Subject: Six-axis robot arm for laser cells

Hello,

We build laser processing cells and need a floor-standing six-axis industrial robot arm. It will carry a laser scanning head over parts on our positioner. The same arm will go into other cells with other tools. We expect to take 400 a year.

The arm must carry 60 kg at the flange, besides the scanning head, and reach 2,033 mm to the wrist centre. It should repeat within ±0.1 mm. From the floor up, the axes need 128, 102, 128, 260, 245 and 322 degrees/s, over ±185, −135 to +35, −120 to +158, ±350, ±119 and ±350 degrees. With the scanning head on, ±150, ±70 and ±100 will do for the last three.

The head weighs 15 kg and is 560 x 136 x 150 mm. It has six M6 threads in its top, in pairs 110 mm apart, at 40, 270 and 430 mm from its rear end. An armoured fibre, an air hose and a cable feed it from the floor. The fibre must never bend tighter than an 80 mm radius.

Tools fit to ISO 9409-1-100-6-M8. The foot stands on a plate that we weld to the positioner's frame, where there is room for 1,250 x 1,000 mm. Our control cabinet stands apart and supplies motor power from a 600 V link, and 24 V. The arm must hold its pose when the power fails.

Plate, arm and head together may weigh 1,100 kg. Our riggers use a forklift with tines of 150 x 60 mm. The halls are dusty, and no oil may drip on the work.

This is a mid-priced machine: cost matters, but after accuracy and uptime. You are a machine builder working in small series, so please plan no tooling that needs thousands of parts to pay for itself. Heavy units must go on by hoist, with their screws within reach.

Regards,
Cell engineering

**Design reasoning**

**1. The stretched arm sets the loads**

The links are 350 mm from the base axis to the shoulder, 850 mm to the elbow, then 820 mm along the forearm with a 145 mm offset. Reach is 350 + 850 + √(820² + 145²) = 2,033 mm.

The worst steady load is on the shoulder, with the arm level. With estimated masses it is 9.81 × (83 × 0.35 + 103 × 0.83 + 34 × 1.46 + 27 × 2.08 + 60 × 1.85) = about 3,250 Nm. The terms are link arm, forearm with its motors, wrist, flange with head, and payload.

**2. A larger reducer at the shoulder, and no counterbalance**

The base reducer is rated at 3,136 Nm. Using it again at the shoulder would be simplest, but the level arm overloads it. A gas or spring counterbalance would relieve it, at the price of another wearing unit. I choose a 3,724 Nm cycloidal reducer with the same mounting faces. Its ratio of 175 still gives the speed: 102 × 175 / 6 = 2,975 rpm, from a 3,000 rpm motor.

**3. Iron below the shoulder, aluminium above**

Base and column are ductile iron, because their weight doesn't load the shoulder. Link arm, forearm and wrist are A356 aluminium. The shoulder has about 470 Nm in hand, which is 58 kg at the forearm's centre of mass. Link arm and forearm in iron, 2.6 times as dense, would use that up.

All are sand cast, the hollow ones round cores. At 400 a year patterns pay and metal moulds don't, and cores give hollow links that hold cables and gears.

**4. Wrist motors behind the elbow**

Motors in the wrist would need cables that twist through ±350 degrees, and would add about 250 Nm at the shoulder (22.5 kg moved 1.15 m forward). So all three sit behind the elbow and drive through concentric shafts: a 42 mm tube, a 28 mm tube and a 12 mm shaft. Two motors use toothed belts, and their plates slide 3 mm each way to tension them. Mitre gears and two more belts in the fork's right cheek carry the drive on to the last two axes.

The 12 mm shaft runs at 3,600 rpm. Over its free span of 757 mm it would whirl at about 2,500. Two bronze bushes inside the middle tube cut the longest span to 450 mm and lift that to about 7,200.

**5. What each axis needs and has**

- **A1:** no weight to lift. About 1,000 kg m² with the rotor, at 7,840 Nm peak, reaches 128 degrees/s in about 0.28 s.
- **A2:** 3,250 Nm of 3,724. The motor gives 27 × 175 × 0.83 = 3,920 Nm at low speed; lifting this load at full speed draws on its short-term peak.
- **A3:** about 1,100 Nm of 1,600. The motors behind the elbow nearly balance the forearm.
- **A4 and A5:** about 214 Nm of 268, from 60 kg at 170 mm and 27 kg at 410 mm, with the head's hang below the axis: √(209² + 46²).
- **A6:** about 46 Nm of 122 from the hanging head.

Angular-contact bearings in the three main reducers, and output bearings in the wrist reducers, carry the links. At A2's 7,840 Nm peak each of twelve M16 carrier screws takes 7,840 / 0.075 / 12 = 8.7 kN, below the roughly 14 kN that friction holds.

**6. A base that turns more than once**

A range of 370 degrees rules out a fixed stop, which would block the overlap. A dog under the column instead pushes a block along a 40 mm rod. The block moves 73 mm each way before it meets a polyurethane ring buffer.

**7. Cables and the laser hose**

Six motor cables and six resolver cables leave two boxes at the rear. They cross the base axis in a rolling loop under a sheet cover. Those for the elbow and wrist motors go on inside the link arm. The tool's lines share that loop.

Shafts fill the middle of the wrist, so the tool hose runs outside. It is 3,040 mm long and slides through a guide, with its spare length in an arch behind. It can't follow the wrist's whole travel, so with the head fitted the controller limits the last three axes to ±180, ±80 and ±120 degrees.

**8. Foot, forklift and head**

Six M20 bolts hold the foot at a radius of 298 mm. At the shoulder's peak they see about 8.9 kNm, or 8.9 / (3 × 0.298) = 10 kN each, which is light for M20 of class 10.9, with a proof load of 203 kN. Two welded pockets on the column take the tines. The head hangs under a shelf of 12 mm aluminium plate, braced by a gusset. With its rear end 100 mm behind the flange face, it would pass the fork by only 10 mm when the wrist folds to 80 degrees, less than the 48 mm hose. So the gusset is 50 mm longer, and head, shelf and hose clamp stand that much further out, which leaves 10 + 50 × sin 80° = 59 mm. That costs A4 and A5 about 10 Nm.

**Making**

- Large castings: sand cast, then milled; both reducer seats of the link arm are cut in one set-up. Most cast faces carry 1.5 degrees of draft.
- Shafts and sleeves: turned from C45; those on which seals run have ground seats. The 12 mm shafts are bought hardened and ground.
- Pinions: 16MnCr5, hobbed, case-hardened and ground.
- Panels, brackets and the smaller plates: laser cut, then bent, drilled or tapped.
- Bought: motors with brake and resolver, reducers, mitre gears, bearings, belts, seals, glands and conduits.

**Assembly and service**

1. Pin and bolt the base to the floor plate; fit the A1 reducer, panel, stop and boxes.
2. Lower the column on and fit the A1 motor.
3. Fit both reducers to the link arm, hoist it on by an eye in its elbow end, and add the A2 motor. Then take the eye out, because the forearm's stop lug would strike it.
4. Hoist on the forearm and fit the A3 motor.
5. Build the wrist on the bench and slide it in with its shafts. A key reaches its twelve captive screws through a channel in the fork, one after another as A4 turns.
6. Fit the wrist motors and tension the belts.
7. Fit the head, lay the harness, close the covers and zero each axis at its gauge notch.

The motors come off from outside. Each takes its brake with it, so the hoist must first hold what that motor carries: the link arm for A2, the forearm for A3, the tool for the wrist. Diamond dowels clock the main reducers, so an exchange keeps the zero marks.

**Check against the brief**

- **Reach, 2,033 mm:** met.
- **Payload, 60 kg besides the head:** met on drive torque while its centre of mass stays within about 0.09 m of the flange centre. A4 and A5 set this: (268 − 214) / (60 × 9.81) = 0.09 m. The wrist reducers' output bearings are to be tested under it.
- **Speeds:** met on gearing; the main motors need at most 2,987 of 3,000 rpm and the wrist motors 3,770 of 4,500. Lifting the full load at A2's full speed takes 3,250 / (175 × 0.83) = 22 Nm, where 4.9 kW gives 16, so the duty that the motor's heat allows has to be worked out before release.
- **Ranges:** met for the bare arm, with limits of ±185, −135 to +35, −120 to +158, ±350, ±119 and ±350 degrees. With the head, ±180, ±80 and ±120 cover the ±150, ±70 and ±100 asked. With the wrist folded to the full 80 degrees, the head's rear end passes the fork by 59 mm, and the hose takes 48 mm of that. How the hose follows is to be tested.
- **Repeatability, ±0.1 mm:** to be tested.
- **Fibre radius, 80 mm:** to be tested. I estimate 90 mm in the base loop, and more at the elbow and at the wrist within its limits. The elbow loops flex both ways, so they and the base loop are wearing parts.
- **Mass, 1,100 kg:** met, at 665 + 187 + 22 = 874 kg, partly estimated.
- **Floor room:** met, with a plate of 1,100 x 870 mm.
- **Tool flange:** met, with six M8 threads and an 8 mm dowel hole on a 100 mm circle, and a 63 mm recess.
- **Head's threads:** met, with shelf holes in pairs 110 mm apart, at 40, 270 and 430 mm from its rear end.
- **Cabinet supply:** met, with 600 V motors, and 24 V for brakes and resolver board.
- **Forklift:** met for size, with openings of 210 x 80 mm; the lift itself is to be tested.
- **Holding without power:** to be tested. Every motor has a brake that closes without current; A2's must hold 3,250 / 175 = 18.6 Nm.
- **Dust and oil:** lip seals and O-rings close the gears; to be tested.
- **Tooling:** met, with no metal moulds.
- **Hoisting and access:** the order above leaves the main joints' screws within reach. The link arm weighs 56 + 44 + 22 = 122 kg with its reducers, too much to trust to a sling round a smooth casting. A boss on its elbow end, nearly over the centre of mass, takes an M12 eye to DIN 580, good for 340 kg, from which the arm hangs upright. The forearm has no bosses for eyes. It can take them in the M8 threads of its top pads, but only while it is bare. Both the link arm's lift and hoisting the forearm in slings are to be tested. With wrist and tool on, it must hang in a sling close to the wrist. How the column hangs in step 2 isn't shown, and its lifting points have to be settled.
- **Uptime:** not shown; the life of reducers, bearings, belts and cable loops has to be calculated for the cells' duty.
- **Cost:** not costed.

Two more weak spots remain. The A2 and A3 buffers must be renewed after a run-in at full speed. The forearm has only 1.75 mm of metal under the A3 motor's screw holes, which may open into its dry inside. The boss behind them must be cast deeper, or the holes drilled less far past their threads.

design.py (build123d, millimetres) builds the pieces and their assembly, and ends with product, the parts list, where each made piece names the folder of its shop programs. Its other words: bodies: what moves as one, the first standing still; joins: how the copies of a body hold; joints: a tree, each at 0 in the pose drawn; stops: copies that meet at the end of a range; couples: gears, screws, belts and cables; followers: pushed along until they touch; order: each copy with the way it comes from, and how far; show: about six seconds of the product at work; stands: false if it is held, hung or bolted down; mounted: what a wall, door or bench holds; pushed: stays until it is moved on; yearly: how many are made in a year; spec: the ratings, loads, sizes and flows of such a product; drives: what moves each axis; tools: tool points with their payload; harnesses: wires and cables with their ends, holds and runs, cut to length. Part 1 of 5:

FILE: design.py
"""Six-axis industrial robot, 60 kg payload and 2033 mm reach, with a laser scanning head.

Each link has its own frame: x forward along the link, y to the robot's left, z up when the link lies level.
"""
from functools import cache
from math import acos, atan2, cos, degrees, hypot, pi, radians, sin, sqrt, tan
from typing import NamedTuple

from build123d import *


X, Y, Z = Vector(1, 0, 0), Vector(0, 1, 0), Vector(0, 0, 1)
PITCH = {3: 0.5, 4: 0.7, 5: 0.8, 6: 1, 8: 1.25, 10: 1.5, 12: 1.75, 16: 2, 20: 2.5}  # ISO 261 coarse
CLEAR = {3: 3.4, 4: 4.5, 5: 5.5, 6: 6.6, 8: 9, 10: 11, 12: 13.5, 16: 17.5, 20: 22}  # ISO 273 medium
LEAD_IN = 0.5  # chamfer on seats, spigots and shaft ends
O_RING_LEAD_IN = (0.9, 2.5)  # ISO 3601-2: 20 degrees, so much wider and so long
SLIP = 0.04  # comes off a shaft or spigot that slides in
SNUG = 0.02  # play of a bearing ring that slides, or is bonded
PRESS = 0.01  # goes on a shaft under a bearing ring, and comes off the seat round one
SQUEEZE = 0.12  # of a seal's section
SEAL_PRESS = 0.3  # on the outside of a shaft seal or grommet
DRAFT = 1.5
STOCK = 4  # cast on a face that is machined
FLIP = Rot(180, 0, 0)
STANDING = (Align.CENTER, Align.CENTER, Align.MIN)


# ---------------------------------------------------------------- Places and features

def facing(origin, normal, across=None):
    """The plane through origin that looks along normal."""
    return Plane(origin, x_dir=across or (X if abs(normal.X) < 1e-6 else Y), z_dir=normal)


def polar(radius, angle):
    return radius * cos(radians(angle)), radius * sin(radians(angle))


def ring(circle, count, start=0):
    """Points evenly spaced on a pitch circle of that diameter."""
    return tuple(polar(circle / 2, start + 360 * k / count) for k in range(count))


def grid(xs, ys):
    return tuple((x, y) for x in xs for y in ys)


def mirrored(points):
    """The same points, seen from the opposite face."""
    return tuple((x, -y) for x, y in points)


def spun(outline, on=Plane.XY, blend=0):
    """The solid that a closed outline of (radius, z) sweeps about the plane's normal; blend rounds its corners."""
    with BuildPart() as solid:
        with BuildSketch(Plane.XZ) as section:
            Polygon(*outline, align=None)
            if blend:
                fillet([v for v in section.vertices() if v.X > 1e-6], blend)
        revolve(axis=Axis.Z)
    return on * solid.part.solid()


def peg(on, d, start, end, draft=0):
    """A round boss along the plane's normal, d across at start, drafted toward end."""
    return spun([(0, start), (d / 2, start), (d / 2 - abs(end - start) * tan(radians(draft)), end), (0, end)], on)


def lug(on, width, height, reach, back=0, corner=8, edge=4):
    """A cast pad with round corners, drafted away from its plane: reach ahead of it, and back behind it."""
    with BuildPart() as pad:
        with BuildSketch() as outline:
            RectangleRounded(width, height, corner)
        extrude(outline.sketch, amount=reach, taper=DRAFT)
        if back:
            extrude(outline.sketch, amount=-back, taper=DRAFT)
        if edge:
            levels = pad.edges().group_by(Axis.Z)
            fillet(levels[-1] + (levels[0] if back else []), edge)
    return on * pad.part.solid()


class Holes(NamedTuple):
    """Holes into a face. kind: drill, ream, tap (blind) or nut (tapped through). head: a counterbore's diameter and depth. fine: a fine thread's pitch.
    runout: how many pitches the drill goes past the thread."""
    on: Plane
    at: tuple
    d: float
    depth: float
    kind: str = "drill"
    head: tuple = ()
    fine: float = 0
    runout: float = 3

    @property
    def pitch(self):
        return self.fine or PITCH[self.d]

    @property
    def pilot(self):
        """Diameter and depth of the hole that is drilled first."""
        if self.kind in ("tap", "nut"):
            return self.d - self.pitch, self.depth + self.runout * self.pitch
        return (self.d - 0.3, self.depth + 1.5) if self.kind == "ream" else (self.d, self.depth)

    def places(self, lift=0):
        return [self.on.location * Pos(x, y, lift) for x, y in self.at]

    def solids(self):
        sizes = [*([self.head] if self.head else []), (self.d, self.depth), *([self.pilot] if self.kind in ("tap", "ream") else [])]
        outline, top = [(0, 0)], 0
        for d, depth in sizes:
            outline += [(d / 2, top), (d / 2, -depth)]
            top = -depth
        hole = spun([*outline, (0, top)] if self.depth else [(0, 0), (self.d / 2, 0), (0, -0.3 * self.d)])
        return [place * hole for place in self.places()]


class Seat(NamedTuple):
    """A stepped bore into a face, as (diameter, depth) from the mouth inward, each step with a lead-in."""
    on: Plane
    steps: tuple
    for_o_ring: bool = False

    def solids(self):
        outline, top = [(0, 0)], 0
        wider, long = O_RING_LEAD_IN if self.for_o_ring else (LEAD_IN, LEAD_IN)
        for d, depth in self.steps:
            outline += [(d / 2 + wider, top), (d / 2, top - long), (d / 2, -depth)]
            top = -depth
        return [spun([*outline, (0, top)], self.on)]


class Spot(NamedTuple):
    """Round or ring-shaped machined faces: what stands on them, up to high, is cut away."""
    on: Plane
    d: float
    high: float
    inner: float = 0
    at: tuple = ((0, 0),)

    def solids(self):
        cut = spun([(self.inner / 2, 0), (self.d / 2, 0), (self.d / 2, self.high), (self.inner / 2, self.high)])
        return [self.on.location * Pos(x, y) * cut for x, y in self.at]


class Flat(NamedTuple):
    """A rectangle that is face-milled right across."""
    on: Plane
    length: float
    width: float
    high: float

    def solids(self):
        return [self.on * Solid.make_box(self.length, self.width, self.high, Plane((-self.length / 2, -self.width / 2, 0)))]


class Turned(NamedTuple):
    """A turned piece along z: from start, each step is (diameter, where it ends). Grooves: (diameter, from, width). Keyseats lie on +x."""
    start: float
    outside: tuple
    inside: tuple = ()
    grooves: tuple = ()
    keyseats: tuple = ()

    @property
    def end(self):
        return self.outside[-1][1]

    def contour(self, bore=False):
        """(radius, z) from start to end, with a chamfer on each edge that stands out."""
        steps, out = (self.inside or ((0, self.end),), -1) if bore else (self.outside, 1)
        points, begin = [], self.start
        for k, (d, end) in enumerate(steps):
            for z, way, other in ((begin, 1, k - 1), (end, -1, k + 1)):
                rise = out * (d - steps[other][0]) / 2 if 0 <= other < len(steps) else 1
                edge = (0.3 if end - begin < 5 else LEAD_IN) if d and rise >= 1 else 0
                points += [(d / 2 - out * edge, z), (d / 2, z + way * edge)][::way] if edge else [(d / 2, z)]
            begin = end
        return points

    def keyseat(self, z):
        """The plane on top of the keyseat at z."""
        return facing((next(d for d, end in self.outside if end > z) / 2, 0, z), X, Z)


class Strip(NamedTuple):
    """Sheet that is bent about y. run: flat lengths and (angle, inner radius) in turn; a negative angle folds down. Holes (s, y, d) and cuts lie in the flat."""
    t: float
    width: float
    run: tuple
    holes: tuple = ()
    cuts: tuple = ()

    def stages(self):
        """For each flat or bend: where it begins in the flat, its length there, its place, its angle and inner radius."""
        s, place = 0, Location()
        for part in self.run:
            angle, radius = part if isinstance(part, tuple) else (0, 0)
            length = radians(abs(angle)) * (radius + self.k(radius) * self.t) if angle else part
            yield s, length, place, angle, radius
            s, place = s + length, place * self.advance(length, angle, radius)

    def k(self, radius):
        return 0.38 if radius <= self.t else 0.43 if radius <= 3 * self.t else 0.5

    def centre(self, angle, radius):
        """How far the axis of a bend lies above the underside."""
        return radius + self.t if angle >= 0 else -radius

    def advance(self, length, angle, radius):
        lift = self.centre(angle, radius)
        return Pos(0, 0, lift) * Rot(0, -angle, 0) * Pos(0, 0, -lift) if radius else Pos(length, 0, 0)

    @property
    def length(self):
        return sum(stage[1] for stage in self.stages())

    def at(self, s):
        """The place on the outer face, that far along the flat."""
        start, length, place, angle, radius = [stage for stage in self.stages() if stage[0] <= max(s, 0)][-1]
        return place * self.advance(s - start, angle * (s - start) / length, radius)

    def drilled(self, s, ys, d, kind="drill"):
        """Holes that are drilled after bending."""
        return Holes(Plane(self.at(s) * Rot(0, 180, 0)), grid([0], ys), d, self.t + 0.5, kind)


CENTRE = ((0, 0),)


def tapped(origin, normal, d, depth, kind="tap"):
    """One threaded hole."""
    return Holes(Plane(origin, z_dir=normal), CENTRE, d, depth, kind)


def notch(origin, normal):
    """The cone into which a gauge pin drops at an axis's zero; a V-notch."""
    return Holes(Plane(origin, z_dir=normal), CENTRE, 5, 0)


def box_points(x, y, length, width):
    return tuple((x + u * length / 2, y + v * width / 2) for u, v in ((-1, -1), (1, -1), (1, 1), (-1, 1)))


def machine(*features):
    """Cuts the features from the part that is being built."""
    add([solid for feature in features for solid in feature.solids()], mode=Mode.SUBTRACT, clean=False)


def even(rows, count):
    """Rows at even steps, on curves that pass through the given ones and never overshoot them."""
    spans = [hypot(b[0] - a[0], max(abs(v - u) for u, v in zip(a[1:5], b[1:5]))) for a, b in zip(rows, rows[1:])]
    rates = [[(v - u) / h for u, v in zip(a, b)] for a, b, h in zip(rows, rows[1:], spans)]
    slopes = [rates[0], *([2 * p * q / (p + q) if p * q > 0 else 0 for p, q in zip(a, b)] for a, b in zip(rates, rates[1:])), rates[-1]]
    for i in range(count):
        s, k = i * sum(spans) / (count - 1), 0
        while k < len(spans) - 1 and s > spans[k]:
            s, k = s - spans[k], k + 1
        t, h = s / spans[k], spans[k]
        yield [(1 + 2 * t) * (1 - t) ** 2 * a + t * (1 - t) ** 2 * h * p + t * t * (3 - 2 * t) * b + t * t * (t - 1) * h * q
               for a, b, p, q in zip(rows[k], rows[k + 1], slopes[k], slopes[k + 1])]


def oval(y0, y1, half, full0, full1, slope):
    """Half a section as Bezier curves: y0 to y1 on the parting, half high. full: 0.55 is an ellipse, 1 nearly square."""
    mid, lean = (y0 + y1) / 2, slope * half
    left, right = ([(y, 0), (y + way * lean * full, half * full), (mid + (y + way * lean - mid) * full, half), (mid, half)]
                   for y, way, full in ((y0, 1, full0), (y1, -1, full1)))
    return [left, right[::-1]]


def hood(rear, front, half, nose, back, edge, slope):
    """Half a section of the column: a round back that deep, a flank from half to nose wide, and a flat front with that edge radius."""
    lean = slope * nose
    shoulder = (front - lean - edge, nose + (half - nose) * edge / (front - lean - rear - back) * 2)
    waist = ((rear + back + front - lean) / 2, half)
    return [[(rear, 0), (rear + lean * 0.8, half * 0.8), (rear + lean + (back - lean) * 0.25, half), (rear + back, half)],
            [(rear + back, half), waist, shoulder],
            [shoulder, (front - lean, nose), (front - lean * (1 - edge / nose), nose - edge)],
            [(front - lean * (1 - edge / nose), nose - edge), (front, 0)]]


def lofted(rows, on=Plane.XY, section=oval, count=24):
    """A smooth casting along the plane's x through rows (x, the section's sizes), parted on that plane."""
    rows, wires = list(even(rows, count)), []
    for k, (x, *sizes) in enumerate(rows):
        a, b = rows[max(k - 1, 0)], rows[min(k + 1, count - 1)]
        steep = min(hypot(1, max(abs(b[1] - a[1]), abs(b[2] - a[2])) / (b[0] - a[0])), 3)
        curves = section(*sizes, tan(radians(DRAFT)) * steep)
        curves += [[(y, -z) for y, z in curve[::-1]] for curve in curves[::-1]]
        wires.append(on * Wire([Edge.make_bezier(*((x, y, z) for y, z in curve)) for curve in curves]))
    return Solid.make_loft(wires)


def barrel(x, radius, way, y0, y1, full0, full1, draw_in=0):
    """Rows that close a link round a joint's axis at x, toward way; draw_in narrows it at the tip."""
    turns = (88, 80, 70, 58, 45, 30, 15, 0)[::-way]
    return [(x + way * radius * sin(radians(t)), y0 + draw_in * (t / 90) ** 2, y1 - draw_in * (t / 90) ** 2, radius * cos(radians(t)), full0, full1) for t in turns]


# ---------------------------------------------------------------- Sizes: axes

PLATE_T = 25
SHOULDER_X, SHOULDER_Z = 350, 815
LINK_LENGTH = 850
ELBOW_OFFSET = 145
FOREARM_LENGTH = 820
FLANGE_X = 170
POSE = {"A1": 2, "A2": -90, "A3": 142, "A4": 0, "A5": -77, "A6": 0}  # as the controller reads them
LIMITS = {"A1": (-185, 185), "A2": (-135, 35), "A3": (-120, 158), "A4": (-350, 350), "A5": (-119, 119), "A6": (-350, 350)}

BASE = Pos(0, 0, PLATE_T) * Rot(0, 0, -90)
COLUMN = BASE * Rot(0, 0, -POSE["A1"])
LINK = COLUMN * Pos(SHOULDER_X, 0, SHOULDER_Z) * Rot(0, POSE["A2"], 0)
FOREARM = LINK * Pos(LINK_LENGTH, 0, 0) * Rot(0, POSE["A3"], 0)
WRIST = FOREARM * Pos(FOREARM_LENGTH, 0, ELBOW_OFFSET)
FORK = WRIST * Rot(-POSE["A4"], 0, 0)
SWING = FORK * Rot(0, POSE["A5"], 0)
TOOL = SWING * Pos(FLANGE_X, 0, 0) * Rot(-POSE["A6"], 0, 0)


# ---------------------------------------------------------------- Sizes: bought drives

class Servo(NamedTuple):
    """A servo motor with an IEC 60072 flange. z runs out along the shaft from the flange face."""
    square: float
    length: float
    pilot: float
    circle: float
    screw: int
    flange: float
    shaft: float
    shaft_length: float
    collar: float

    @property
    def holes(self):
        return ring(self.circle, 4, 45)


class MainReducer(NamedTuple):
    """A two-stage cycloidal reducer. z runs from the carrier's face toward the link that holds the ring."""
    carrier: float
    body: float
    flange: float
    flange_from: float
    flange_to: float
    length: float
    carrier_holes: tuple
    carrier_screw: int
    ring_holes: tuple
    ring_screw: int
    module: float
    pins: int
    throw: float
    eccentric: float
    notch: float

    def dowel_hole(self, on, side=-1):
        """One diamond dowel between two screws clocks the ring, and so its zeroing notches, to the link."""
        return Holes(on, ((side * hypot(*self.ring_holes[0]), 0),), RING_DOWEL_D, RING_DOWEL_LENGTH / 2 + 1, "ream")


class WristReducer(NamedTuple):
    """A compact cycloidal reducer with its own output bearing. z runs from the carrier's face toward the input."""
    carrier: float
    body: float
    flange: float
    flange_from: float
    bore: float
    carrier_holes: tuple
    ring_holes: tuple
    ratio: int


MAIN_MOTOR = Servo(192, 255, 180, 215, 12, 14, 32, 46, 6)
WRIST_MOTOR = Servo(126, 195, 110, 130, 8, 10, 19, 56, 17)
MOTOR_PILOT_H = 4
STOP_LUG_ANGLE = 40.3  # the forearm's stop lug, about the elbow
LARGE = MainReducer(240, 284, 328, 91, 126, 135, ring(150, 12, 15), 16, ring(306, 24, 7.5), 12, 1.5, 40, 2, 45, 0)  # A1
# A2 carries the arm without a counterbalance. Its reducer has the same mounting faces, more pins and larger crank bearings
HEAVY = LARGE._replace(pins=50, eccentric=52)
MEDIUM = MainReducer(168, 208, 248, 6, 36, 108, ring(130, 12, 15), 12, ring(229, 20, 9), 10, 1.25, 40, 1.5, 37.5, STOP_LUG_ANGLE - 90)  # A3
PINION_TEETH, CRANK_TEETH = 18, 63  # with the pins, 140 to 1 on A1 and A3, and 175 to 1 on A2
HOLLOW = WristReducer(100, 114, 140, 33, 40, ring(80, 12, 15), ring(127, 12, 15), 87)  # A4, A5
CLOSED = WristReducer(86, 100, 134, 10, 12, ring(48, 8, 22.5), ring(118, 12, 15), 67)  # A6
WRIST_REDUCER_LENGTH, WRIST_REDUCER_FLANGE = 42, 9
BORE_TRACK_D, BORE_SEAL_D, BORE_SEAL_DEPTH = 28, 52, 8  # a shaft seal in each hollow carrier's face shuts the mitre gears' room
CARRIER_RECESS = 4
RING_DOWEL_D, RING_DOWEL_LENGTH, DOWEL_LENGTH = 10, 24, 16
DIAMOND_PLAY, DIAMOND_PRESS = 0.08, 0.02  # of a diamond pin: over its lands, and on its shank
MOTOR_TO_CARRIER = 45  # on A1 and A2
OIL_PORTS = grid([0], [-104, 104])
FACE_O_RING, PORT_O_RING = 90, 15  # they keep the oil from the carrier's screw holes
PILOT_O_RING, FLANGE_NOTCH = 5, 10  # from the seated face of a ring's flange
CONDUITS = {"arm": (26, 35), "loop": (40, 53), "tool": (36, 48)}  # bore and outside
HOLDER_FOOT = 14  # from a conduit's skin to its holder's foot
BUFFER_D, BUFFER_H, BUFFER_STUD = 50, 25, 10  # A2 and A3: they bear the peak torque; after a run-in at full speed they are renewed

# ---------------------------------------------------------------- Sizes: base

PLATE_FRONT, PLATE_REAR, PLATE_WIDTH, PLATE_CORNER = 470, -400, 1100, 5
FOOT_H, FOOT_LOBE_R, FOOT_FLANK_R, FOOT_LOBE_ANGLE = 41, 330, 285, 13
LOBES = (0, 120, 240)
ANCHOR_R, ANCHOR_ANGLE = 298, 8
COVER_R, COVER_T, COVER_Z, COVER_TOP = 270, 1.5, 38, 476
COVER_TAB, COVER_KINK, COVER_LAND = 24, 24, 3  # the flat tab at each half's rear end, its angle, and the land before the roll
A1_CARRIER_Z = 545
A1_RING_Z = A1_CARRIER_Z - LARGE.flange_to
PEDESTAL_D = 356  # at the foot
PANEL_T, PANEL_WIDTH, PANEL_TOP = 10, 208, 403
PANEL_X = -COVER_T - (COVER_R - 2 * COVER_T) * cos(radians(COVER_KINK)) - COVER_LAND * sin(radians(COVER_KINK))  # its outer face, under the cover's tabs
BASE_SOLE = Spot(facing((0, 0, 0), -Z), 680, 6, inner=460)
BASE_FIXTURE_HOLES = Holes(facing((0, 0, FOOT_H), Z), ring(388, 4), 7, FOOT_H)  # hold it on the mill, and drain the cover
BASE_TOP = Spot(facing((0, 0, A1_RING_Z), Z), 360, 6, inner=250)
BASE_SEAT = Seat(BASE_TOP.on, ((LARGE.body, 11),), for_o_ring=True)
BASE_RING_HOLES = Holes(BASE_TOP.on, LARGE.ring_holes, LARGE.ring_screw, 26, "tap")
BASE_RING_DOWEL = LARGE.dowel_hole(BASE_TOP.on, 1)
COVER_LEDGE = Spot(facing((0, 0, COVER_Z), Z), 2 * COVER_R + 5, 4, inner=400)
LEDGE_RELIEF_YS, LEDGE_RELIEF_Z = (95, 212), COVER_Z - 1  # under the stop's ribs, out of a cutter's reach, the ledge is cast
ANCHOR_SPOTS = Spot(facing((0, 0, 27), Z), 44, 15, at=tuple(polar(ANCHOR_R, a + side * ANCHOR_ANGLE) for a in LOBES for side in (-1, 1)))
ANCHOR_HOLES = Holes(ANCHOR_SPOTS.on, ANCHOR_SPOTS.at, CLEAR[20], 28)
BASE_PIN_HOLES = Holes(BASE_SOLE.on, tuple(polar(ANCHOR_R, a) for a in LOBES[1:]), 20, FOOT_H + 1, "ream")
BASE_PIN_LENGTH, BASE_PIN_SHANK = 40, 22  # one pin is round and one a diamond pin
PANEL_FOOT_HOLES = Holes(COVER_LEDGE.on, grid([-201], [-86, 86]), 16, 33, "nut")
LOOP_LOW_R, LOOP_HIGH_R, LOOP_START = 228, 199, 232  # the two holders of the A1 cable loop: radii and angle
LOOP_TOE_IN = 8  # the upper one points toward the reducer, on which the loop winds
BASE_HOLDER_HOLE = tapped((*polar(LOOP_LOW_R, LOOP_START), LEDGE_RELIEF_Z), Z, 10, 16)
BASE_EARTH_HOLE = tapped((-100, 212, COVER_Z), Z, 6, 14)
BASE_DRAIN = tapped((0, 169.2, A1_RING_Z - 32), Y, 10, 50, "nut")
# The trailing stop of A1 slides on a rod between two cast ribs. The column's dog pushes it onto a buffer at either end, so that A1 turns past 180 degrees
STOP_X, STOP_Z, STOP_TRAVEL, STOP_PLAY = -280, 432, 73, 0.8
STOP_W, STOP_LENGTH, STOP_INSIDE, STOP_BELOW, STOP_ABOVE = 80, 50, 45.5, 38, 47  # the block, and how far it reaches from the rod's axis
STOP_ROD_D, RING_BUFFER_D, RING_BUFFER_H, RING_BUFFER_ROOM = 40, 80, 63, 100  # the buffer bulges into a pocket of its rib
STOP_RIB_Y, STOP_RIB_T, STOP_HEAD_T, STOP_HEAD_R, STOP_HEAD_XS = 126, 50, 40, 38, (-206, -230)  # each rib flares outward to its head
STOP_SEAT_Y = STOP_TRAVEL + STOP_LENGTH / 2 + RING_BUFFER_H
STOP_SPAN = STOP_SEAT_Y + STOP_HEAD_T
STOP_CLIP_Y = STOP_SPAN + 2
STOP_RIB = ((-20, 112), (-20, 394), (-200, 394), (-238, STOP_Z + STOP_HEAD_R), (STOP_X - STOP_HEAD_R, STOP_Z + STOP_HEAD_R), (STOP_X - STOP_HEAD_R, 412))
STOP_ROD_SEATS = [Seat(facing((STOP_X, side * STOP_SPAN, STOP_Z), Y * side), ((STOP_ROD_D, STOP_HEAD_T + 1),)) for side in (1, -1)]
STOP_BORE = Seat(Plane.XY.offset(STOP_LENGTH / 2), ((STOP_ROD_D, STOP_LENGTH + 1),))
STOP_REBATE = Flat(facing((PANEL_X - STOP_X - STOP_PLAY + 10, PANEL_TOP - STOP_Z + STOP_PLAY, 0), -Y), 20, STOP_LENGTH, PANEL_TOP - STOP_Z + STOP_PLAY + STOP_BELOW)  # the panel's edge keeps it upright

# ---------------------------------------------------------------- Sizes: column

DISC_R, DISC_Z, DISC_T = 290, 484, 18
SHOULDER_R = 168
UPRIGHT = Plane((0, 0, 0), x_dir=Z, z_dir=Y)
# height, rear, front, half width, half width at the front, depth of the round back, edge radius
COLUMN_ROWS = [(494, -268, 205, 236, 140, 280, 60), (530, -262, 232, 208, 142, 250, 50), (565, -250, 280, 192, 142, 225, 42),
               (610, -213, 352, 180, 138, 195, 34), (665, -160, 430, 168, 130, 165, 26), (715, -108, 485, 158, 122, 135, 22),
               (765, -56, 510, 148, 115, 108, 20), (815, -2, 518, 138, 109, 84, 20), (865, 60, 510, 126, 103, 62, 20),
               (915, 142, 485, 112, 99, 44, 20), (950, 212, 450, 102, 97, 34, 22), (972, 278, 410, 94, 92, 28, 22), (982, 328, 370, 80, 79, 12, 8)]
COLUMN_ROOM_ROWS = [(570, -226, 262, 174, 124, 205, 30), (610, -195, 300, 166, 130, 180, 26), (665, -141, 300, 154, 134, 150, 20),
                    (765, -37, 300, 134, 120, 95, 20), (865, 81, 300, 111, 99, 50, 20), (930, 198, 300, 90, 88, 25, 20)]
A2_FACE_Y = -104
A2_CARRIER_Y = A2_FACE_Y - 2 + LARGE.flange_from
A1_GEAR = facing((0, 0, A1_CARRIER_Z), -Z)
A2_GEAR = facing((SHOULDER_X, A2_CARRIER_Y, SHOULDER_Z), -Y)
SHOULDER = facing((SHOULDER_X, 0, SHOULDER_Z), Y)
MOTOR_RECESS_D = 276


def drive_seats(gear):
    """What is machined in the column for one drive: on the reducer's side, and on the motor's."""
    inner, outer = gear.offset(CARRIER_RECESS), facing(gear.offset(-MOTOR_TO_CARRIER).origin, -gear.z_dir)
    return ((Spot(inner, 254, 5), Seat(inner, ((LARGE.carrier, CARRIER_RECESS), (68, 12), (58, 30)))),
            (Spot(outer, 256, 5), Seat(outer, ((MAIN_MOTOR.pilot, 22),)), Holes(outer, MAIN_MOTOR.holes, MAIN_MOTOR.screw, 24, "tap"),
             Holes(outer.offset(-22), LARGE.carrier_holes, CLEAR[LARGE.carrier_screw], 24),
             Holes(outer, OIL_PORTS, 10, 13, "tap"), Holes(outer, OIL_PORTS, 6, 46)))


A1_SEATS, A2_SEATS = drive_seats(A1_GEAR), drive_seats(A2_GEAR)
LINK_CLEARANCE = Spot(facing((SHOULDER_X, A2_FACE_Y, SHOULDER_Z), -Y), 356, 54, inner=280)
POCKET_LUG_X, POCKET_LUG_Y, POCKET_LUG_Z = (-95, 30), 228, 615
POCKET_FLATS = [Flat(facing((sum(POCKET_LUG_X) / 2, side * POCKET_LUG_Y, POCKET_LUG_Z), Y * side), 180, 90, 6) for side in (1, -1)]
POCKET_HOLES = [Holes(flat.on, grid([-62.5, 62.5], [-20, 20]), 16, 28, "tap") for flat in POCKET_FLATS]
RISER_X = -205  # where the harness comes up through the column
A2_GROMMET_SPOT = Spot(facing((95, 160, 665), Y), 46, 14)
A2_GROMMET = Seat(A2_GROMMET_SPOT.on, ((36, 20),))
ARM_OUTLET = Spot(facing((112, -138, 640), -Y), 76, 42)
SHOULDER_LUG_R, SHOULDER_LUG_HALF, BUFFER_Y = 203, 42, -132
A2_BUFFER_SEATS = [Plane(Pos(SHOULDER_X, 0, SHOULDER_Z) * Rot(0, limit, 0) * Pos(SHOULDER_LUG_R, BUFFER_Y, -way * (SHOULDER_LUG_HALF + 1 + BUFFER_H)) * Rot(90 - way * (90 - DRAFT), 0, 0))
                   for limit, way in zip(LIMITS["A2"], (-1, 1))]
COLUMN_BUFFER_HOLES = [Holes(on, CENTRE, BUFFER_STUD, 14, "tap") for on in A2_BUFFER_SEATS]
BUFFER_BOSS, BUFFER_BOSS_T = ((0, 0, 30), (-72, 58, 16), (-72, 36, 16)), 38  # circles (x, y, radius) round each boss
REAR_BUFFER_RECESS = facing(A2_BUFFER_SEATS[0].offset(BUFFER_H / 2).origin + Y * (BUFFER_D / 2 + 1.5), -Y)
DOG_R, DOG_DEPTH, DOG_W, DOG_H = 249, 26, 44, 25  # the cast dog under the turntable that meets the trailing stop of A1
COLUMN_SPARE_HOLES = [tapped((SHOULDER_X, 58, COLUMN_ROWS[-1][0]), Z, 12, 16), *(tapped((POCKET_LUG_X[0], side * 188, 656.2), Z, 8, 8) for side in (1, -1))]  # for the user's fittings
COLUMN_EARTH_HOLE = tapped((*polar(138, 160), A1_CARRIER_Z + MOTOR_TO_CARRIER + STOCK), Z, 6, 14)
COLUMN_HOLDER_HOLES = {"loop": tapped((*polar(LOOP_HIGH_R, LOOP_START), DISC_Z + 0.8), -Z, 10, 16), "arm": tapped((232, -160, 642), (0.1, -1, 0.08), 10, 20, "nut"),
                       "rear": tapped((-258.2, 0, 545), (-1, 0, 0.32), 10, 26, "nut"), "side": tapped((80, 256, 505.6), (0.04, 0.14, 1), 10, 22, "nut"),
                       "front": tapped((380, -15, 628.6), (0.57, 0, -0.82), 10, 16)}
COLUMN_GAUGE_HOLES = [tapped((-136, 0, A1_CARRIER_Z + MOTOR_TO_CARRIER + STOCK), Z, 8, 58, "nut"), tapped((SHOULDER_X, -84, SHOULDER_Z + SHOULDER_R), Z, 8, 22, "nut")]
COLUMN_GAUGE_SPOT = Spot(COLUMN_GAUGE_HOLES[1].on.offset(-6), 16, 8)
RATING_W, RATING_H, RATING_T = 90, 70, 1  # the rating plate, on a cast pad of the left flank
RATING_HOLES = Holes(Plane(Pos(200, 167, 620) * Rot(0, 0, -7) * Rot(-86, 0, 0)), grid([-40, 40], [-30, 30]), 3, 6, "tap")

# ---------------------------------------------------------------- Sizes: link arm

ELBOW_R = 125
ELBOW_CROWN, ELBOW_CROWN_R = facing((LINK_LENGTH - 300, 540, 0), Z), 900
LINK_HUB_Y = A2_CARRIER_Y - LARGE.flange_to
A3_CARRIER_Y = -100
LINK_ELBOW_Y = A3_CARRIER_Y - MEDIUM.flange_to
# along the link, outer side, inner side, half width, fullness outside and inside
LINK_ROWS = [*barrel(0, 174, -1, -288, -152, 0.9, 0.9, 14), (55, -310, -154, 169, 0.82, 0.82), (130, -358, -158, 157, 0.72, 0.74),
             (210, -385, -162, 147, 0.68, 0.7), (380, -396, -166, 136, 0.66, 0.68), (540, -387, -168, 127, 0.66, 0.66),
             (670, -365, -168, 122, 0.68, 0.66), (770, -340, -168, 117, 0.7, 0.68), (850, -306, -172, 106, 0.7, 0.68), (900, -262, -190, 70, 0.7, 0.68)]
LINK_ROOM_ROWS = [(-140, -256, -198, 45, 0.8, 0.8), (-90, -262, -196, 120, 0.85, 0.85), (0, -268, -196, 152, 0.85, 0.85), (60, -290, -196, 147, 0.8, 0.8),
                  (130, -335, -196, 135, 0.7, 0.74), (210, -363, -184, 125, 0.66, 0.68), (380, -374, -188, 114, 0.64, 0.66), (540, -365, -190, 105, 0.64, 0.64),
                  (660, -344, -192, 100, 0.66, 0.64), (715, -333, -222, 92, 0.66, 0.64), (770, -320, -254, 80, 0.66, 0.8), (850, -288, -254, 60, 0.66, 0.8)]
LINK_HUB = Spot(facing((0, LINK_HUB_Y, 0), Y), 340, 12, inner=250)
LINK_HUB_SEAT = Seat(LINK_HUB.on, ((LARGE.body, 11),), for_o_ring=True)
LINK_HUB_HOLES = Holes(LINK_HUB.on, LARGE.ring_holes, LARGE.ring_screw, 26, "tap")
LINK_ELBOW = Spot(facing((LINK_LENGTH, LINK_ELBOW_Y, 0), Y), 256, 30, inner=180)
LINK_ELBOW_SEAT = Seat(LINK_ELBOW.on, ((MEDIUM.body, 75),), for_o_ring=True)
LINK_ELBOW_HOLES = Holes(LINK_ELBOW.on, MEDIUM.ring_holes, MEDIUM.ring_screw, 24, "tap")
LINK_DOWELS = [LARGE.dowel_hole(LINK_HUB.on), MEDIUM.dowel_hole(LINK_ELBOW.on)]
LINK_LUG_Y = -112
# The stop lug grows out of the arm's inner side: across the arm, toward the hub, away from it, half width, fullness
SHOULDER_LUG_ROWS = [(-178, -36, 48, 60, 0.75, 0.75), (-165, -30, 36, 51, 0.8, 0.8), (-155, -26, 27, 44, 0.85, 0.85), (-144, -25, 23, SHOULDER_LUG_HALF, 0.9, 0.9),
                     (-128, -25, 19, SHOULDER_LUG_HALF - 0.5, 0.9, 0.9), (-118, -23, 12, 38, 0.85, 0.85), (-114, -18, 4, 29, 0.8, 0.8), (LINK_LUG_Y, -9, -5, 8, 0.7, 0.7)]
LINK_PORT_D = 76  # cable ports
LINK_INLET = facing((200, -300, 0), Vector(-1, -0.18, 0), Z)
LINK_OUTLET = facing((660, -290, 0), Vector(1, -0.4, 0), Z)
# A hand hole in the back of the link arm: its cover carries the harness's clamp, and a ledge under it the earth stud
HAND_HOLE_D, HAND_COVER_D, HAND_COVER_T = 104, 136, 6
HAND_HOLE = facing((440, -280, 139), Z)
HAND_COVER_HOLES = Holes(HAND_HOLE, ring(120, 4, 45), 6, 13, "tap")
HAND_COVER_POST_HOLE = Holes(facing((0, 0, 0), -Z), CENTRE, 10, HAND_COVER_T, "nut")
LINK_EARTH_HOLE = tapped(HAND_HOLE.origin + (40, 0, -22), Z, 6, 18, "nut")
LINK_HUB_PAD = facing((10, -195, -160), -Z)
LEDGE_X, LEDGE_R, LEDGE_TOP, LEDGE_BUFFER_Z = 732, 200, 5, -135  # the ledge that carries the elbow's buffers
LINK_BUFFER_HOLES = [tapped((x, LINK_LUG_Y - BUFFER_D / 2, z), normal, BUFFER_STUD, 14)
                     for x, z, normal in ((LEDGE_X + LEDGE_BUFFER_Z * tan(radians(DRAFT)), LEDGE_BUFFER_Z, Vector(1, 0, -tan(radians(DRAFT)))), (699, LEDGE_TOP, Z))]
LINK_HOLDER_HOLES = [tapped((x, y, 0), (slope, -1, 0), 10, 29, "nut") for x, y, slope in ((215, -385.9, -0.12), (620, -378.6, -0.05))]
LINK_PLUG_HOLES = [tapped((LINK_LENGTH + ELBOW_R, -222, 0), X, 10, 28, "nut"), tapped((LINK_LENGTH, -222, ELBOW_R), Z, 10, 28, "nut")]
LINK_EYE_SPOT = Spot(facing((LINK_LENGTH + ELBOW_R + 20, -184, 0), X, Z), 38, STOCK + 1)  # for a lifting eye: the arm hangs upright from it, with both reducers in
LINK_EYE_HOLE = Holes(LINK_EYE_SPOT.on, CENTRE, 12, 24, "tap")

# ---------------------------------------------------------------- Sizes: forearm

FOREARM_REAR, FOREARM_FRONT, WRIST_D = -230, 430, 186
SIDEWAYS = Plane.XZ
# along the forearm, underside, top, half width, fullness below and above
FOREARM_ROWS = [(-234, -86, 236, 86, 0.95, 0.98), (-150, -88, 240, 90, 0.95, 0.98), (-70, -104, 241, 93, 0.95, 0.96), (0, -119, 241, 95, 0.98, 0.94),
                (70, -106, 241, 95, 0.98, 0.9), (160, -58, 240, 95, 0.95, 0.84), (250, 10, 240, 95, 0.82, 0.74), (320, 46, 239, 94, 0.62, 0.6),
                (370, 52, 238, 93, 0.56, 0.56), (438, 52, 238, 93, 0.56, 0.56)]
FOREARM_ROOM_ROWS = [(-214, -74, 226, 76, 0.92, 0.95), (-150, -77, 226, 79, 0.92, 0.95), (-70, -92, 226, 82, 0.92, 0.94), (0, -106, 226, 84, 0.95, 0.92),
                     (70, -93, 226, 84, 0.95, 0.88), (160, -44, 226, 84, 0.92, 0.82), (250, 24, 226, 84, 0.8, 0.72), (320, 59, 226, 82, 0.6, 0.58),
                     (402, 65, 225, 80, 0.56, 0.56)]
BELT_CENTRES = 160  # from the A4 axis to the lower and to the left motor
BELT_BOX = Plane((0, 0, ELBOW_OFFSET), x_dir=X, z_dir=Y)
BELT_BOX_ROWS = [(20, -25, 166), (95, -62, 154), (170, -108, 144), (236, -146, 136)]  # out to the left, front end, height
A3_MOTOR_Y, A3_MOTOR_TURN = 62, 25
ELBOW = facing((0, 0, 0), Y)
A3_GEAR = facing((0, A3_CARRIER_Y, 0), -Y)
ELBOW_FACE = Spot(A3_GEAR.offset(CARRIER_RECESS), 256, 6)
ELBOW_BEARING_Z = -22  # from the carrier's face
ELBOW_SEAT = Seat(ELBOW_FACE.on, ((MEDIUM.carrier, CARRIER_RECESS), (62, 11), (55 - PRESS, CARRIER_RECESS - ELBOW_BEARING_Z), (50, 38)))  # carrier, seal, bearing
ELBOW_GROOVE = Spot(facing(A3_GEAR.offset(ELBOW_BEARING_Z + 12.1).origin, Y), 58, 2.1)  # DIN 472 55
A3_MOTOR_FACE = Spot(ELBOW.offset(A3_MOTOR_Y), 254, 6)
A3_MOTOR_SEAT = Seat(A3_MOTOR_FACE.on, ((MAIN_MOTOR.pilot, 30),))
A3_MOTOR_HOLES = Holes(A3_MOTOR_FACE.on, ring(MAIN_MOTOR.circle, 4, 45 + A3_MOTOR_TURN), MAIN_MOTOR.screw, 19, "tap")
ELBOW_SCREW_SEATS = Holes(ELBOW.offset(-69), MEDIUM.carrier_holes, 31, 9)
ELBOW_CARRIER_HOLES = Holes(A3_GEAR, MEDIUM.carrier_holes, CLEAR[MEDIUM.carrier_screw], 28)
REAR_FACE = Flat(facing((FOREARM_REAR, 75, 75), -X), 340, 340, 6)
WRIST_MOTOR_FACES = {"A4": facing((FOREARM_REAR, 0, ELBOW_OFFSET - BELT_CENTRES), -X, Z), "A5": facing((FOREARM_REAR, BELT_CENTRES, ELBOW_OFFSET), -X)}
# Each belt motor is piloted in a slotted plate, which slides this far each way to fit and tension its belt
MOTOR_PLATE_W, MOTOR_PLATE_T, BELT_TAKE_UP = 162, 10, 3
MOTOR_PLATE_HOLES = [Holes(on, grid([-37, 37], [-70.5, 70.5]), 6, 11, "tap") for on in WRIST_MOTOR_FACES.values()]
MOTOR_PLATE_SEAT = Seat(Plane.XY.offset(MOTOR_PLATE_T), ((WRIST_MOTOR.pilot, MOTOR_PLATE_T + 0.5),))
WRIST_MOTOR_HOLES = Holes(MOTOR_PLATE_SEAT.on, WRIST_MOTOR.holes, WRIST_MOTOR.screw, MOTOR_PLATE_T, "nut")
LANTERN_SEAT = Seat(facing((FOREARM_REAR, 0, ELBOW_OFFSET), -X), ((136, 17),))
LANTERN_HOLES = Holes(LANTERN_SEAT.on, ring(158, 4, 45), 6, 10, "tap")
FOREARM_EARTH_HOLE = tapped((FOREARM_REAR, 70, 68), -X, 6, 18, "nut")
BELT_PORT_SPOTS = [Spot(facing((-188, 234, ELBOW_OFFSET), Y), 50, 4), Spot(facing((-188, -86, 65), -Y), 50, 4)]  # a gauge reaches each belt
BELT_PORTS = [Seat(spot.on, ((36, 12),)) for spot in BELT_PORT_SPOTS]
BRIDGE_X = -177  # face of the web that carries the A4 tube
BRIDGE_FACE = Spot(facing((BRIDGE_X, 0, ELBOW_OFFSET), -X), 84, 8)
A4_BEARING_X = BRIDGE_X + 6  # this bearing locates the tube: it lies between a shoulder and a circlip
BRIDGE_SEAT = Seat(BRIDGE_FACE.on, ((52 - PRESS, A4_BEARING_X + 7 - BRIDGE_X), (48, 28)))  # the relief round the tube goes right through the web
BRIDGE_GROOVE = Spot(facing((A4_BEARING_X - 2.15, 0, ELBOW_OFFSET), X), 55, 2.15)  # DIN 472 52
BRIDGE_RING_BORE = 47.5  # a spiral ring without lugs, drawn as one turn: it passes over the tube and clears the spacer
FRONT_FACE = Spot(facing((FOREARM_FRONT, 0, ELBOW_OFFSET), X), 200, 10, inner=70)
WRIST_PILOT, WRIST_SPIGOT, SPIGOT_RELIEF = 140, 5, 0.5  # the wrist seats on the face round its spigot
FRONT_SEAT = Seat(FRONT_FACE.on, ((WRIST_PILOT, WRIST_SPIGOT + SPIGOT_RELIEF), (90, 30)))
FRONT_HOLES = Holes(FRONT_FACE.on, ring(162, 12, 15), 8, 19, "tap")
FRONT_DOWEL = Holes(FRONT_FACE.on.offset(-WRIST_SPIGOT - SPIGOT_RELIEF), ((0, 59),), 8, 9, "ream")
TOP_PAD_X, TOP_PAD_Z = (-135, 215), 252  # pads for the supplementary load
TOP_FLATS = [Flat(facing((x, 0, TOP_PAD_Z), Z, Y), 170, 44, 5) for x in TOP_PAD_X]
TOP_HOLES = [Holes(flat.on, grid([-50, 50], [0]), 8, 14, "tap") for flat in TOP_FLATS]
CROSSING_X, CROSSING_Z = 240, 84  # where the harness crosses the forearm
CROSSING_SPOTS = [Spot(facing((CROSSING_X, side * 89, CROSSING_Z), Y * side), 58, 8) for side in (1, -1)]
CROSSINGS = [Seat(spot.on, ((48, 20),)) for spot in CROSSING_SPOTS]
ELBOW_PAD_ANGLE = -38  # the bracket stands upright when the forearm is folded down
ELBOW_PAD = Spot(facing((312, -97, 118), -Y, Vector(cos(radians(ELBOW_PAD_ANGLE)), 0, sin(radians(ELBOW_PAD_ANGLE)))), 96, 5)
ELBOW_PAD_HOLES = Holes(ELBOW_PAD.on, grid([-24, 24], [0]), 8, 27, "nut")
FOREARM_HOLDER_HOLES = [tapped((140, 94.4, 128), (0, 1, 0.04), 10, 13, "nut"), tapped((-185, 185, 73.8), (0, 0.06, -1), 10, 12, "nut"), tapped((-205, BELT_BOX_ROWS[-1][0], 106), Y, 10, 12, "nut")]
LINE_CLIP_HOLE, LINE_CLIP_D = tapped((140, 88.1, 184), (0, 1, 0.23), 10, 15, "nut"), 18  # for the tool's lines
STOP_LUG_ON = facing((0, -84, 0), -Y, Vector(cos(radians(STOP_LUG_ANGLE)), 0, sin(radians(STOP_LUG_ANGLE))))
STOP_LUG, STOP_LUG_H = ((128.5, -39.3), (185, -11.5), (185, 34), (128.5, 14.5)), 76  # its flanks meet the buffers flat
ELBOW_GAUGE_R = 184
ELBOW_GAUGE_HOLE = tapped(A3_GEAR.offset(MEDIUM.flange_to - FLANGE_NOTCH).origin + STOP_LUG_ON.x_dir * ELBOW_GAUGE_R, STOP_LUG_ON.x_dir, 8, 56, "nut")

# ---------------------------------------------------------------- Sizes: wrist, from the wrist centre

FORK_REAR, MITRE_X = -319, -250
A4_CARRIER_X = FORK_REAR + CARRIER_RECESS
CHEEK_RIGHT, CHEEK_LEFT, GAP_RIGHT, GAP_LEFT = -80, 86, -39, 54
CHEEK_R, BELT_END_R = 86, 58
FORK_ROWS = [(-323, -89, 89, 89, 0.56, 0.56), (-285, -89, 89, 89, 0.58, 0.56), (-230, -88, 86, 89, 0.66, 0.56), (-175, -87, 80, 89, 0.76, 0.6),
             (-125, -86, 90, 88, 0.85, 0.8), (-60, -86, 93, 85, 0.9, 0.95), *barrel(0, 82, 1, -86, 93, 0.9, 0.98, 8)]
FORK_ROOM_ROWS = [(-294, -44, 52, 56, 0.9, 0.7), (-250, -44, 60, 68, 0.9, 0.62), (-210, -55, 60, 68, 0.85, 0.62), (-182, -59, 62, 66, 0.85, 0.68), (-150, -56, 62, 24, 0.85, 0.8)]
SMALL_BUFFER_D, SMALL_BUFFER_H, SMALL_BUFFER_STUD, SMALL_BUFFER_R, A5_OVERRUN = 40, 20, 8, 108, 6
THROAT = 96  # from the A5 axis to the faces that the swing housing folds toward
FORK_BACK = Spot(facing((FORK_REAR, 0, 0), -X), 200, 28, inner=136)
FORK_COLLAR_END = Spot(FORK_BACK.on.offset(20), 140, 8)

FORK_BACK_SEAT = Seat(FORK_COLLAR_END.on, ((118, 20), (HOLLOW.carrier, 24), (62 - PRESS, 41), (59.5, 48)))
FORK_BACK_HOLES = Holes(FORK_BACK.on.offset(-CARRIER_RECESS), HOLLOW.carrier_holes, 6, 12, "tap")
BELT_FACE = Flat(facing((-115, CHEEK_RIGHT, 0), -Y), 420, 180, 11)
CHEEK = facing((0, CHEEK_RIGHT, 0), -Y)
A5_CARRIER_Y = -34
CHEEK_SEAT = Seat(CHEEK, ((HOLLOW.flange + 1, 13), (HOLLOW.body, 44)))
CHEEK_HOLES = Holes(CHEEK.offset(-13), HOLLOW.ring_holes, 5, 13, "tap")
STUB_SEAT = Seat(facing((MITRE_X, CHEEK_RIGHT, 0), -Y), ((42 - PRESS, 32), (39, 40)))
STUB_GROOVE = Spot(facing((MITRE_X, -76.85, 0), Y), 44.5, 1.85)  # DIN 472 42
COVER_SCREWS_AT = (*(polar(78, a) for a in range(-100, 101, 40)), *grid([-122], [-65, 65]), *grid([-190], [-57, 57]), *grid([-258], [-49, 49]), (MITRE_X - 50, 0))
BELT_COVER_HOLES = Holes(CHEEK, COVER_SCREWS_AT, 5, 12, "tap")
IDLER_X, IDLER_Z, IDLER_THROW = -100, 16, 2  # a bearing on an eccentric tensions each belt from its back
IDLER_HOLES = Holes(CHEEK, ((IDLER_X - IDLER_THROW, IDLER_Z), (MITRE_X - IDLER_X + IDLER_THROW, -IDLER_Z)), 6, 15, "tap")
TRUNNION_FACE = Spot(facing((0, CHEEK_LEFT, 0), Y), 106, 10)
TRUNNION_SEAT = Seat(TRUNNION_FACE.on, ((72, 35),))
TRUNNION_HOLES = Holes(TRUNNION_FACE.on, ring(88, 8, 22.5), 5, 14, "tap")
CAP_FLAT = Flat(facing((-238, 74, 0), Y), 126, 130, 17)
CAP_SEAT = Seat(facing((MITRE_X, 74, 0), Y), ((62, 30),))
CAP_HOLES = Holes(CAP_SEAT.on, ring(72, 4, 45), 4, 8, "tap")

SWING_RIGHT, SWING_LEFT, NOSE_X, A6_CARRIER_X = -37, 52, 146, 137
SWING_ROWS = [*barrel(0, 69, -1, -42, 57, 1, 1), (55, -44, 58, 70, 0.95, 0.95), (85, -62, 66, 72, 0.68, 0.66), (112, -74, 74, 74, 0.56, 0.56), (150, -74.5, 74.5, 74.5, 0.56, 0.56)]
SWING_RIGHT_FACE = Spot(facing((0, SWING_RIGHT, 0), -Y), 178, 45)
SWING_RIGHT_SEAT = Seat(SWING_RIGHT_FACE.on, ((HOLLOW.carrier, 3),))
SWING_RIGHT_HOLES = Holes(SWING_RIGHT_FACE.on.offset(-3), HOLLOW.carrier_holes, 6, 11.5, "tap", runout=1.5)  # for a bottoming tap: two end over the 6004's seat
SWING_LEFT_FACE = Spot(facing((0, SWING_LEFT, 0), Y), 178, 30)
SWING_BEARING_Y, NOSE_BEARING_X = 41, 47  # the outer faces of its two bearings, each under a circlip
SWING_LEFT_SEAT = Seat(SWING_LEFT_FACE.on, ((68 - PRESS, SWING_LEFT - SWING_BEARING_Y + 15), (64, 88)))  # seal and bearing
SWING_GROOVE = Spot(facing((0, SWING_BEARING_Y + 2.65, 0), -Y), 71, 2.65)  # DIN 472 68
NOSE_FACE = Spot(facing((NOSE_X, 0, 0), X), 170, 6)
NOSE_SEAT = Seat(NOSE_FACE.on, ((CLOSED.flange + 1, 28), (CLOSED.body, 52), (48, 92), (42 - PRESS, NOSE_X - NOSE_BEARING_X + 12), (39.5, 123)))
NOSE_GROOVE = Spot(facing((NOSE_BEARING_X + 1.85, 0, 0), -X), STUB_GROOVE.d, 1.85)  # DIN 472 42
NOSE_HOLES = Holes(NOSE_FACE.on.offset(-28), CLOSED.ring_holes, 5, 13, "tap")
FORK_BUFFER_HOLES = [Holes(Plane(Rot(0, limit, 0) * Pos(SMALL_BUFFER_R, 0, -way * THROAT) * Rot(90 - way * 90, 0, 0)), CENTRE, SMALL_BUFFER_STUD, 11, "tap") for limit, way in zip(LIMITS["A5"], (-1, 1))]
FORK_PLUG_HOLES = [tapped((x, *polar(r, a)), (0, *polar(1, a)), 10, depth, "nut") for x, r, a, depth in ((-240, 90.9, 110, 24), (-280, 90.3, 126, 32))]  # fill and vent
SWING_PLUG_HOLE = tapped((0, 8, -69.3), -Z, 10, 38, "nut")
# A key passes along this channel to each of the wrist's screws in turn, as A4 is turned
KEY_CHANNEL_R, KEY_SLOT_FROM, KEY_SLOT_TO, KEY_SLOT_W = hypot(*FRONT_HOLES.at[0]), -258, -178, 14
KEY_SLOT = facing(((KEY_SLOT_FROM + KEY_SLOT_TO) / 2, 0, 90), Z), KEY_SLOT_TO - KEY_SLOT_FROM, KEY_SLOT_W, 14
KEY_HOLES = [Holes(facing((x, 0, KEY_CHANNEL_R), X * side), CENTRE, 9, depth) for x, side, depth in ((FORK_REAR, -1, 68), (-150, 1, 35))]
FORK_GAUGE_HOLE, A5_NOTCH = tapped((62, 92, 0), Y, 8, 39, "nut"), notch((62, SWING_LEFT, 0), Y)
SWING_GAUGE_HOLE, A4_NOTCH = tapped((139, 75, 0), Y, 8, 9, "nut"), notch((FORK_REAR - 13, 68, 0), Y)

# ---------------------------------------------------------------- Sizes: shafts, gears and pulleys

KEY_W, KEY_LENGTH, KEY_DEPTH, KEYWAY_DEPTH = 4, 10, 2.5, 1.8  # DIN 6885 A 4 x 4 x 10
MOTOR_KEYS = {MAIN_MOTOR.shaft: (10, 3.3), WRIST_MOTOR.shaft: (6, 2.8)}  # DIN 6885: width, depth in the hub
CIRCLIPS = {12: (11.5, 1), 15: (14.3, 1), 25: (23.9, 1.2), 40: (37.5, 1.75)}  # DIN 471: groove diameter, thickness
BEARINGS = {"6001": (12, 28, 8), "6004": (20, 42, 12), "6008": (40, 68, 15), "6202": (15, 35, 11), "6305": (25, 62, 17),
            "6808": (40, 52, 7), "6905": (25, 42, 9), "6907": (35, 55, 10)}  # ISO 15; all with rubbing seals and C3 clearance
GROOVED = ("6004", "6008", "6808", "6905", "6907")
NEEDLE_D, NEEDLE_W, NEEDLE_SEAL_W = 16, 10, 3  # DIN 618 HK 1210 and its sealing ring; they run on the hardened 12 mm shafts
NEEDLE_SUNK = 1  # the seal lies so far inside the end of its shaft
NEEDLE_DEPTH = NEEDLE_SUNK + NEEDLE_SEAL_W + NEEDLE_W


def clip_groove(d, face, way):
    """The groove for a circlip that lies against a hub's face, on the side that way points to."""
    root, t = CIRCLIPS[d]
    return root, face - (t + 0.1) * (way < 0), t + 0.1


PULLEY_TEETH, BELT_PITCH, BELT_W, PULLEY_W, NARROW_PULLEY_W, MOTOR_PULLEY_W = 40, 5, 9, 16, 14, 36  # 5M profile
PULLEY_D = round(PULLEY_TEETH * BELT_PITCH / pi - 1.14, 1)
PULLEY_FACE = 11
GROOVE_DEPTH, GROOVE_ROOT_R, GROOVE_TIP_R, GROOVE_FLARE = 2.2, 1.6, 0.5, 6  # ISO 13050 H5M
MITRE_MODULE, MITRE_TOE, MITRE_BACKLASH = 2, 0.76, 0.06  # the toe is this share of the cone distance
LARGE_MITRE_TEETH, SMALL_MITRE_TEETH = 28, 18
LARGE_MITRE_BACK, SMALL_MITRE_BACK, SHIM_T = 48, 26, 0.5  # from the apex to the back of the shim that sets each gear's mesh
MITRE_BEARING_BACK = SMALL_MITRE_BACK + BEARINGS["6001"][2]
LARGE_MITRE_KEY, SMALL_MITRE_KEY = 42, 19.5
SMALL_MITRE_FRONT = round(MITRE_TOE * MITRE_MODULE * (SMALL_MITRE_TEETH / 2 - sqrt(0.5)), 1)

A4_PULLEY_X = BRIDGE_X - PULLEY_W  # rear faces of the two pulleys on the tubes
A5_PULLEY_X = A4_PULLEY_X - 4 - PULLEY_W
A5_BEARING_X = A5_PULLEY_X - BEARINGS["6905"][2]
COUPLING_X, COUPLING_LENGTH, COUPLING_SCREW_R, COUPLING_SCREW_ZS = A5_BEARING_X - 5, 56, 14, (10, 48)
A6_MOTOR_X = COUPLING_X - COUPLING_LENGTH - WRIST_MOTOR.collar
APEX_X = FOREARM_LENGTH + MITRE_X
A4_INPUT_X = FOREARM_LENGTH + A4_CARRIER_X - WRIST_REDUCER_LENGTH
A5_PULLEY_Y = CHEEK_RIGHT - PULLEY_W  # outer faces of the pulleys in the cheek
A6_PULLEY_GAP = 2.5  # to the ends of the A5 shafts
A6_PULLEY_Y = A5_PULLEY_Y - 4 - A6_PULLEY_GAP - NARROW_PULLEY_W
A5_INPUT_Y = A5_CARRIER_Y - WRIST_REDUCER_LENGTH
A6_INPUT_X = A6_CARRIER_X - WRIST_REDUCER_LENGTH

A4_TUBE_FLOAT = 1  # the tube slides on its key in the reducer's input as the arm grows and shrinks
A4_TUBE = Turned(A4_PULLEY_X - 4, ((40 - SLIP, A4_BEARING_X), (40 + PRESS, A4_BEARING_X + 7), (42, A4_INPUT_X - A4_TUBE_FLOAT), (40 - SLIP, A4_INPUT_X + 24)),
                 ((30, A4_INPUT_X + 24),), (clip_groove(40, A4_PULLEY_X, -1),), (A4_PULLEY_X + 8, A4_INPUT_X + 12))
TUBE_SPACER = Turned(BRIDGE_X, ((43.5, A4_BEARING_X),), ((40.2, A4_BEARING_X),))
A5_TUBE_START, A5_TUBE_END, A5_TUBE_BORE = A5_BEARING_X - 4, APEX_X - MITRE_BEARING_BACK - 1.5, 14
A5_TUBE_SHOULDER = APEX_X - LARGE_MITRE_BACK - BEARINGS["6305"][2]
# The A6 shaft is located at its gear only. Two bushes, each pressed to the floor of a reamed seat in the tube, lift its whirling speed over 7000 rpm; it runs at 3600
STEADY_D, STEADY_W, STEADY_DEPTH, STEADY_WAY = 15, 16, 155, 15.5  # ISO 2795; the way to each seat is wider than the bush
A5_TUBE = Turned(A5_TUBE_START, ((25 + PRESS, A5_PULLEY_X + PULLEY_W), (28, A5_TUBE_SHOULDER - 12), (BORE_TRACK_D - 0.1, A5_TUBE_SHOULDER), (25 + PRESS, A5_TUBE_END)),
                 ((NEEDLE_D - PRESS, A5_TUBE_START + NEEDLE_DEPTH), (STEADY_WAY, A5_TUBE_START + STEADY_DEPTH - STEADY_W), (STEADY_D, A5_TUBE_START + STEADY_DEPTH),
                  (A5_TUBE_BORE, A5_TUBE_END - STEADY_DEPTH), (STEADY_D, A5_TUBE_END - STEADY_DEPTH + STEADY_W), (STEADY_WAY, A5_TUBE_END)),
                 (clip_groove(25, A5_BEARING_X, -1),), (A5_PULLEY_X + 8, APEX_X - LARGE_MITRE_KEY))
STEADY_BUSH = Turned(0, ((STEADY_D + 3 * PRESS, STEADY_W),), ((12 + SLIP, STEADY_W),))
A6_SHAFT = Turned(COUPLING_X - 16, ((12, APEX_X - 12),), (), (clip_groove(12, APEX_X - MITRE_BEARING_BACK, -1),), (COUPLING_X - 8, APEX_X - SMALL_MITRE_KEY))
# Each A6 pulley lies between two circlips, clear of the A5 shaft that turns beside it
CROSS_SHAFT = Turned(A6_PULLEY_Y - 3, ((12 - SLIP, A6_PULLEY_Y + NARROW_PULLEY_W + 0.5), (12, MITRE_BEARING_BACK + 3)), (),
                     (clip_groove(12, A6_PULLEY_Y, -1), clip_groove(12, A6_PULLEY_Y + NARROW_PULLEY_W, 1), clip_groove(12, MITRE_BEARING_BACK, 1)), (A6_PULLEY_Y + NARROW_PULLEY_W / 2, SMALL_MITRE_KEY))
NEEDLE_SEAT = (NEEDLE_D - PRESS, A5_PULLEY_Y - 4 + NEEDLE_DEPTH)
STUB_TRACK_D = 30  # a shaft seal runs on the collar between the stub's bearings
STUB_SHAFT = Turned(A5_PULLEY_Y - 4, ((25 - SLIP, -75), (25 + PRESS, -66), (STUB_TRACK_D, -57), (25 + PRESS, -MITRE_BEARING_BACK)),
                    (NEEDLE_SEAT, (14, -MITRE_BEARING_BACK)), (clip_groove(25, A5_PULLEY_Y, -1),), (A5_PULLEY_Y + 8, -LARGE_MITRE_KEY))
STUB_SPACER = Turned(CHEEK_RIGHT, ((29, -75),), ((25.2, -75),))
STOP_ROD = Turned(-STOP_CLIP_Y - 6, ((STOP_ROD_D - 2 * SLIP, STOP_CLIP_Y + 6),), (), tuple(clip_groove(STOP_ROD_D, side * STOP_CLIP_Y, side) for side in (-1, 1)))
INPUT_SLEEVE = Turned(A5_PULLEY_Y - 4, ((40 - SLIP, CHEEK_RIGHT), (46, A5_INPUT_Y), (40 + 2 * PRESS, A5_INPUT_Y + 24), (BORE_TRACK_D, A5_CARRIER_Y + 2)),
                      (NEEDLE_SEAT, (14, A5_CARRIER_Y + 2)), (clip_groove(40, A5_PULLEY_Y, -1),), (A5_PULLEY_Y + 8, A5_INPUT_Y + 12))
INPUT_SHAFT = Turned(12, ((12, SMALL_MITRE_BACK), (20 + PRESS, 47), (24, 52), (16, A6_INPUT_X), (12 - SLIP, A6_INPUT_X + 18)), keyseats=(SMALL_MITRE_KEY, A6_INPUT_X + 9))


def pulley_blank(bore, width=PULLEY_W, hub=3, boss=2):
    flange = width - boss - PULLEY_FACE
    return Turned(0, ((bore + hub, flange - 1), (68, flange), (PULLEY_D, width - boss), (bore + hub, width)), ((bore, width),))


PULLEYS = {12: pulley_blank(12, NARROW_PULLEY_W, 10, 1), 25: pulley_blank(25), 40: pulley_blank(40), WRIST_MOTOR.shaft: pulley_blank(WRIST_MOTOR.shaft, MOTOR_PULLEY_W, 17)}
PULLEY_SET_HOLE = tapped((18, 0, 17), X, 6, 7, "nut")

# The idlers' eccentrics, from the bearing's inner face; a 17 mm spanner turns them
BELT_T, BELT_LIFTS = 1.7, [CHEEK_RIGHT - y - width / 2 for y, width in ((A5_PULLEY_Y, PULLEY_W), (A6_PULLEY_Y, NARROW_PULLEY_W))]
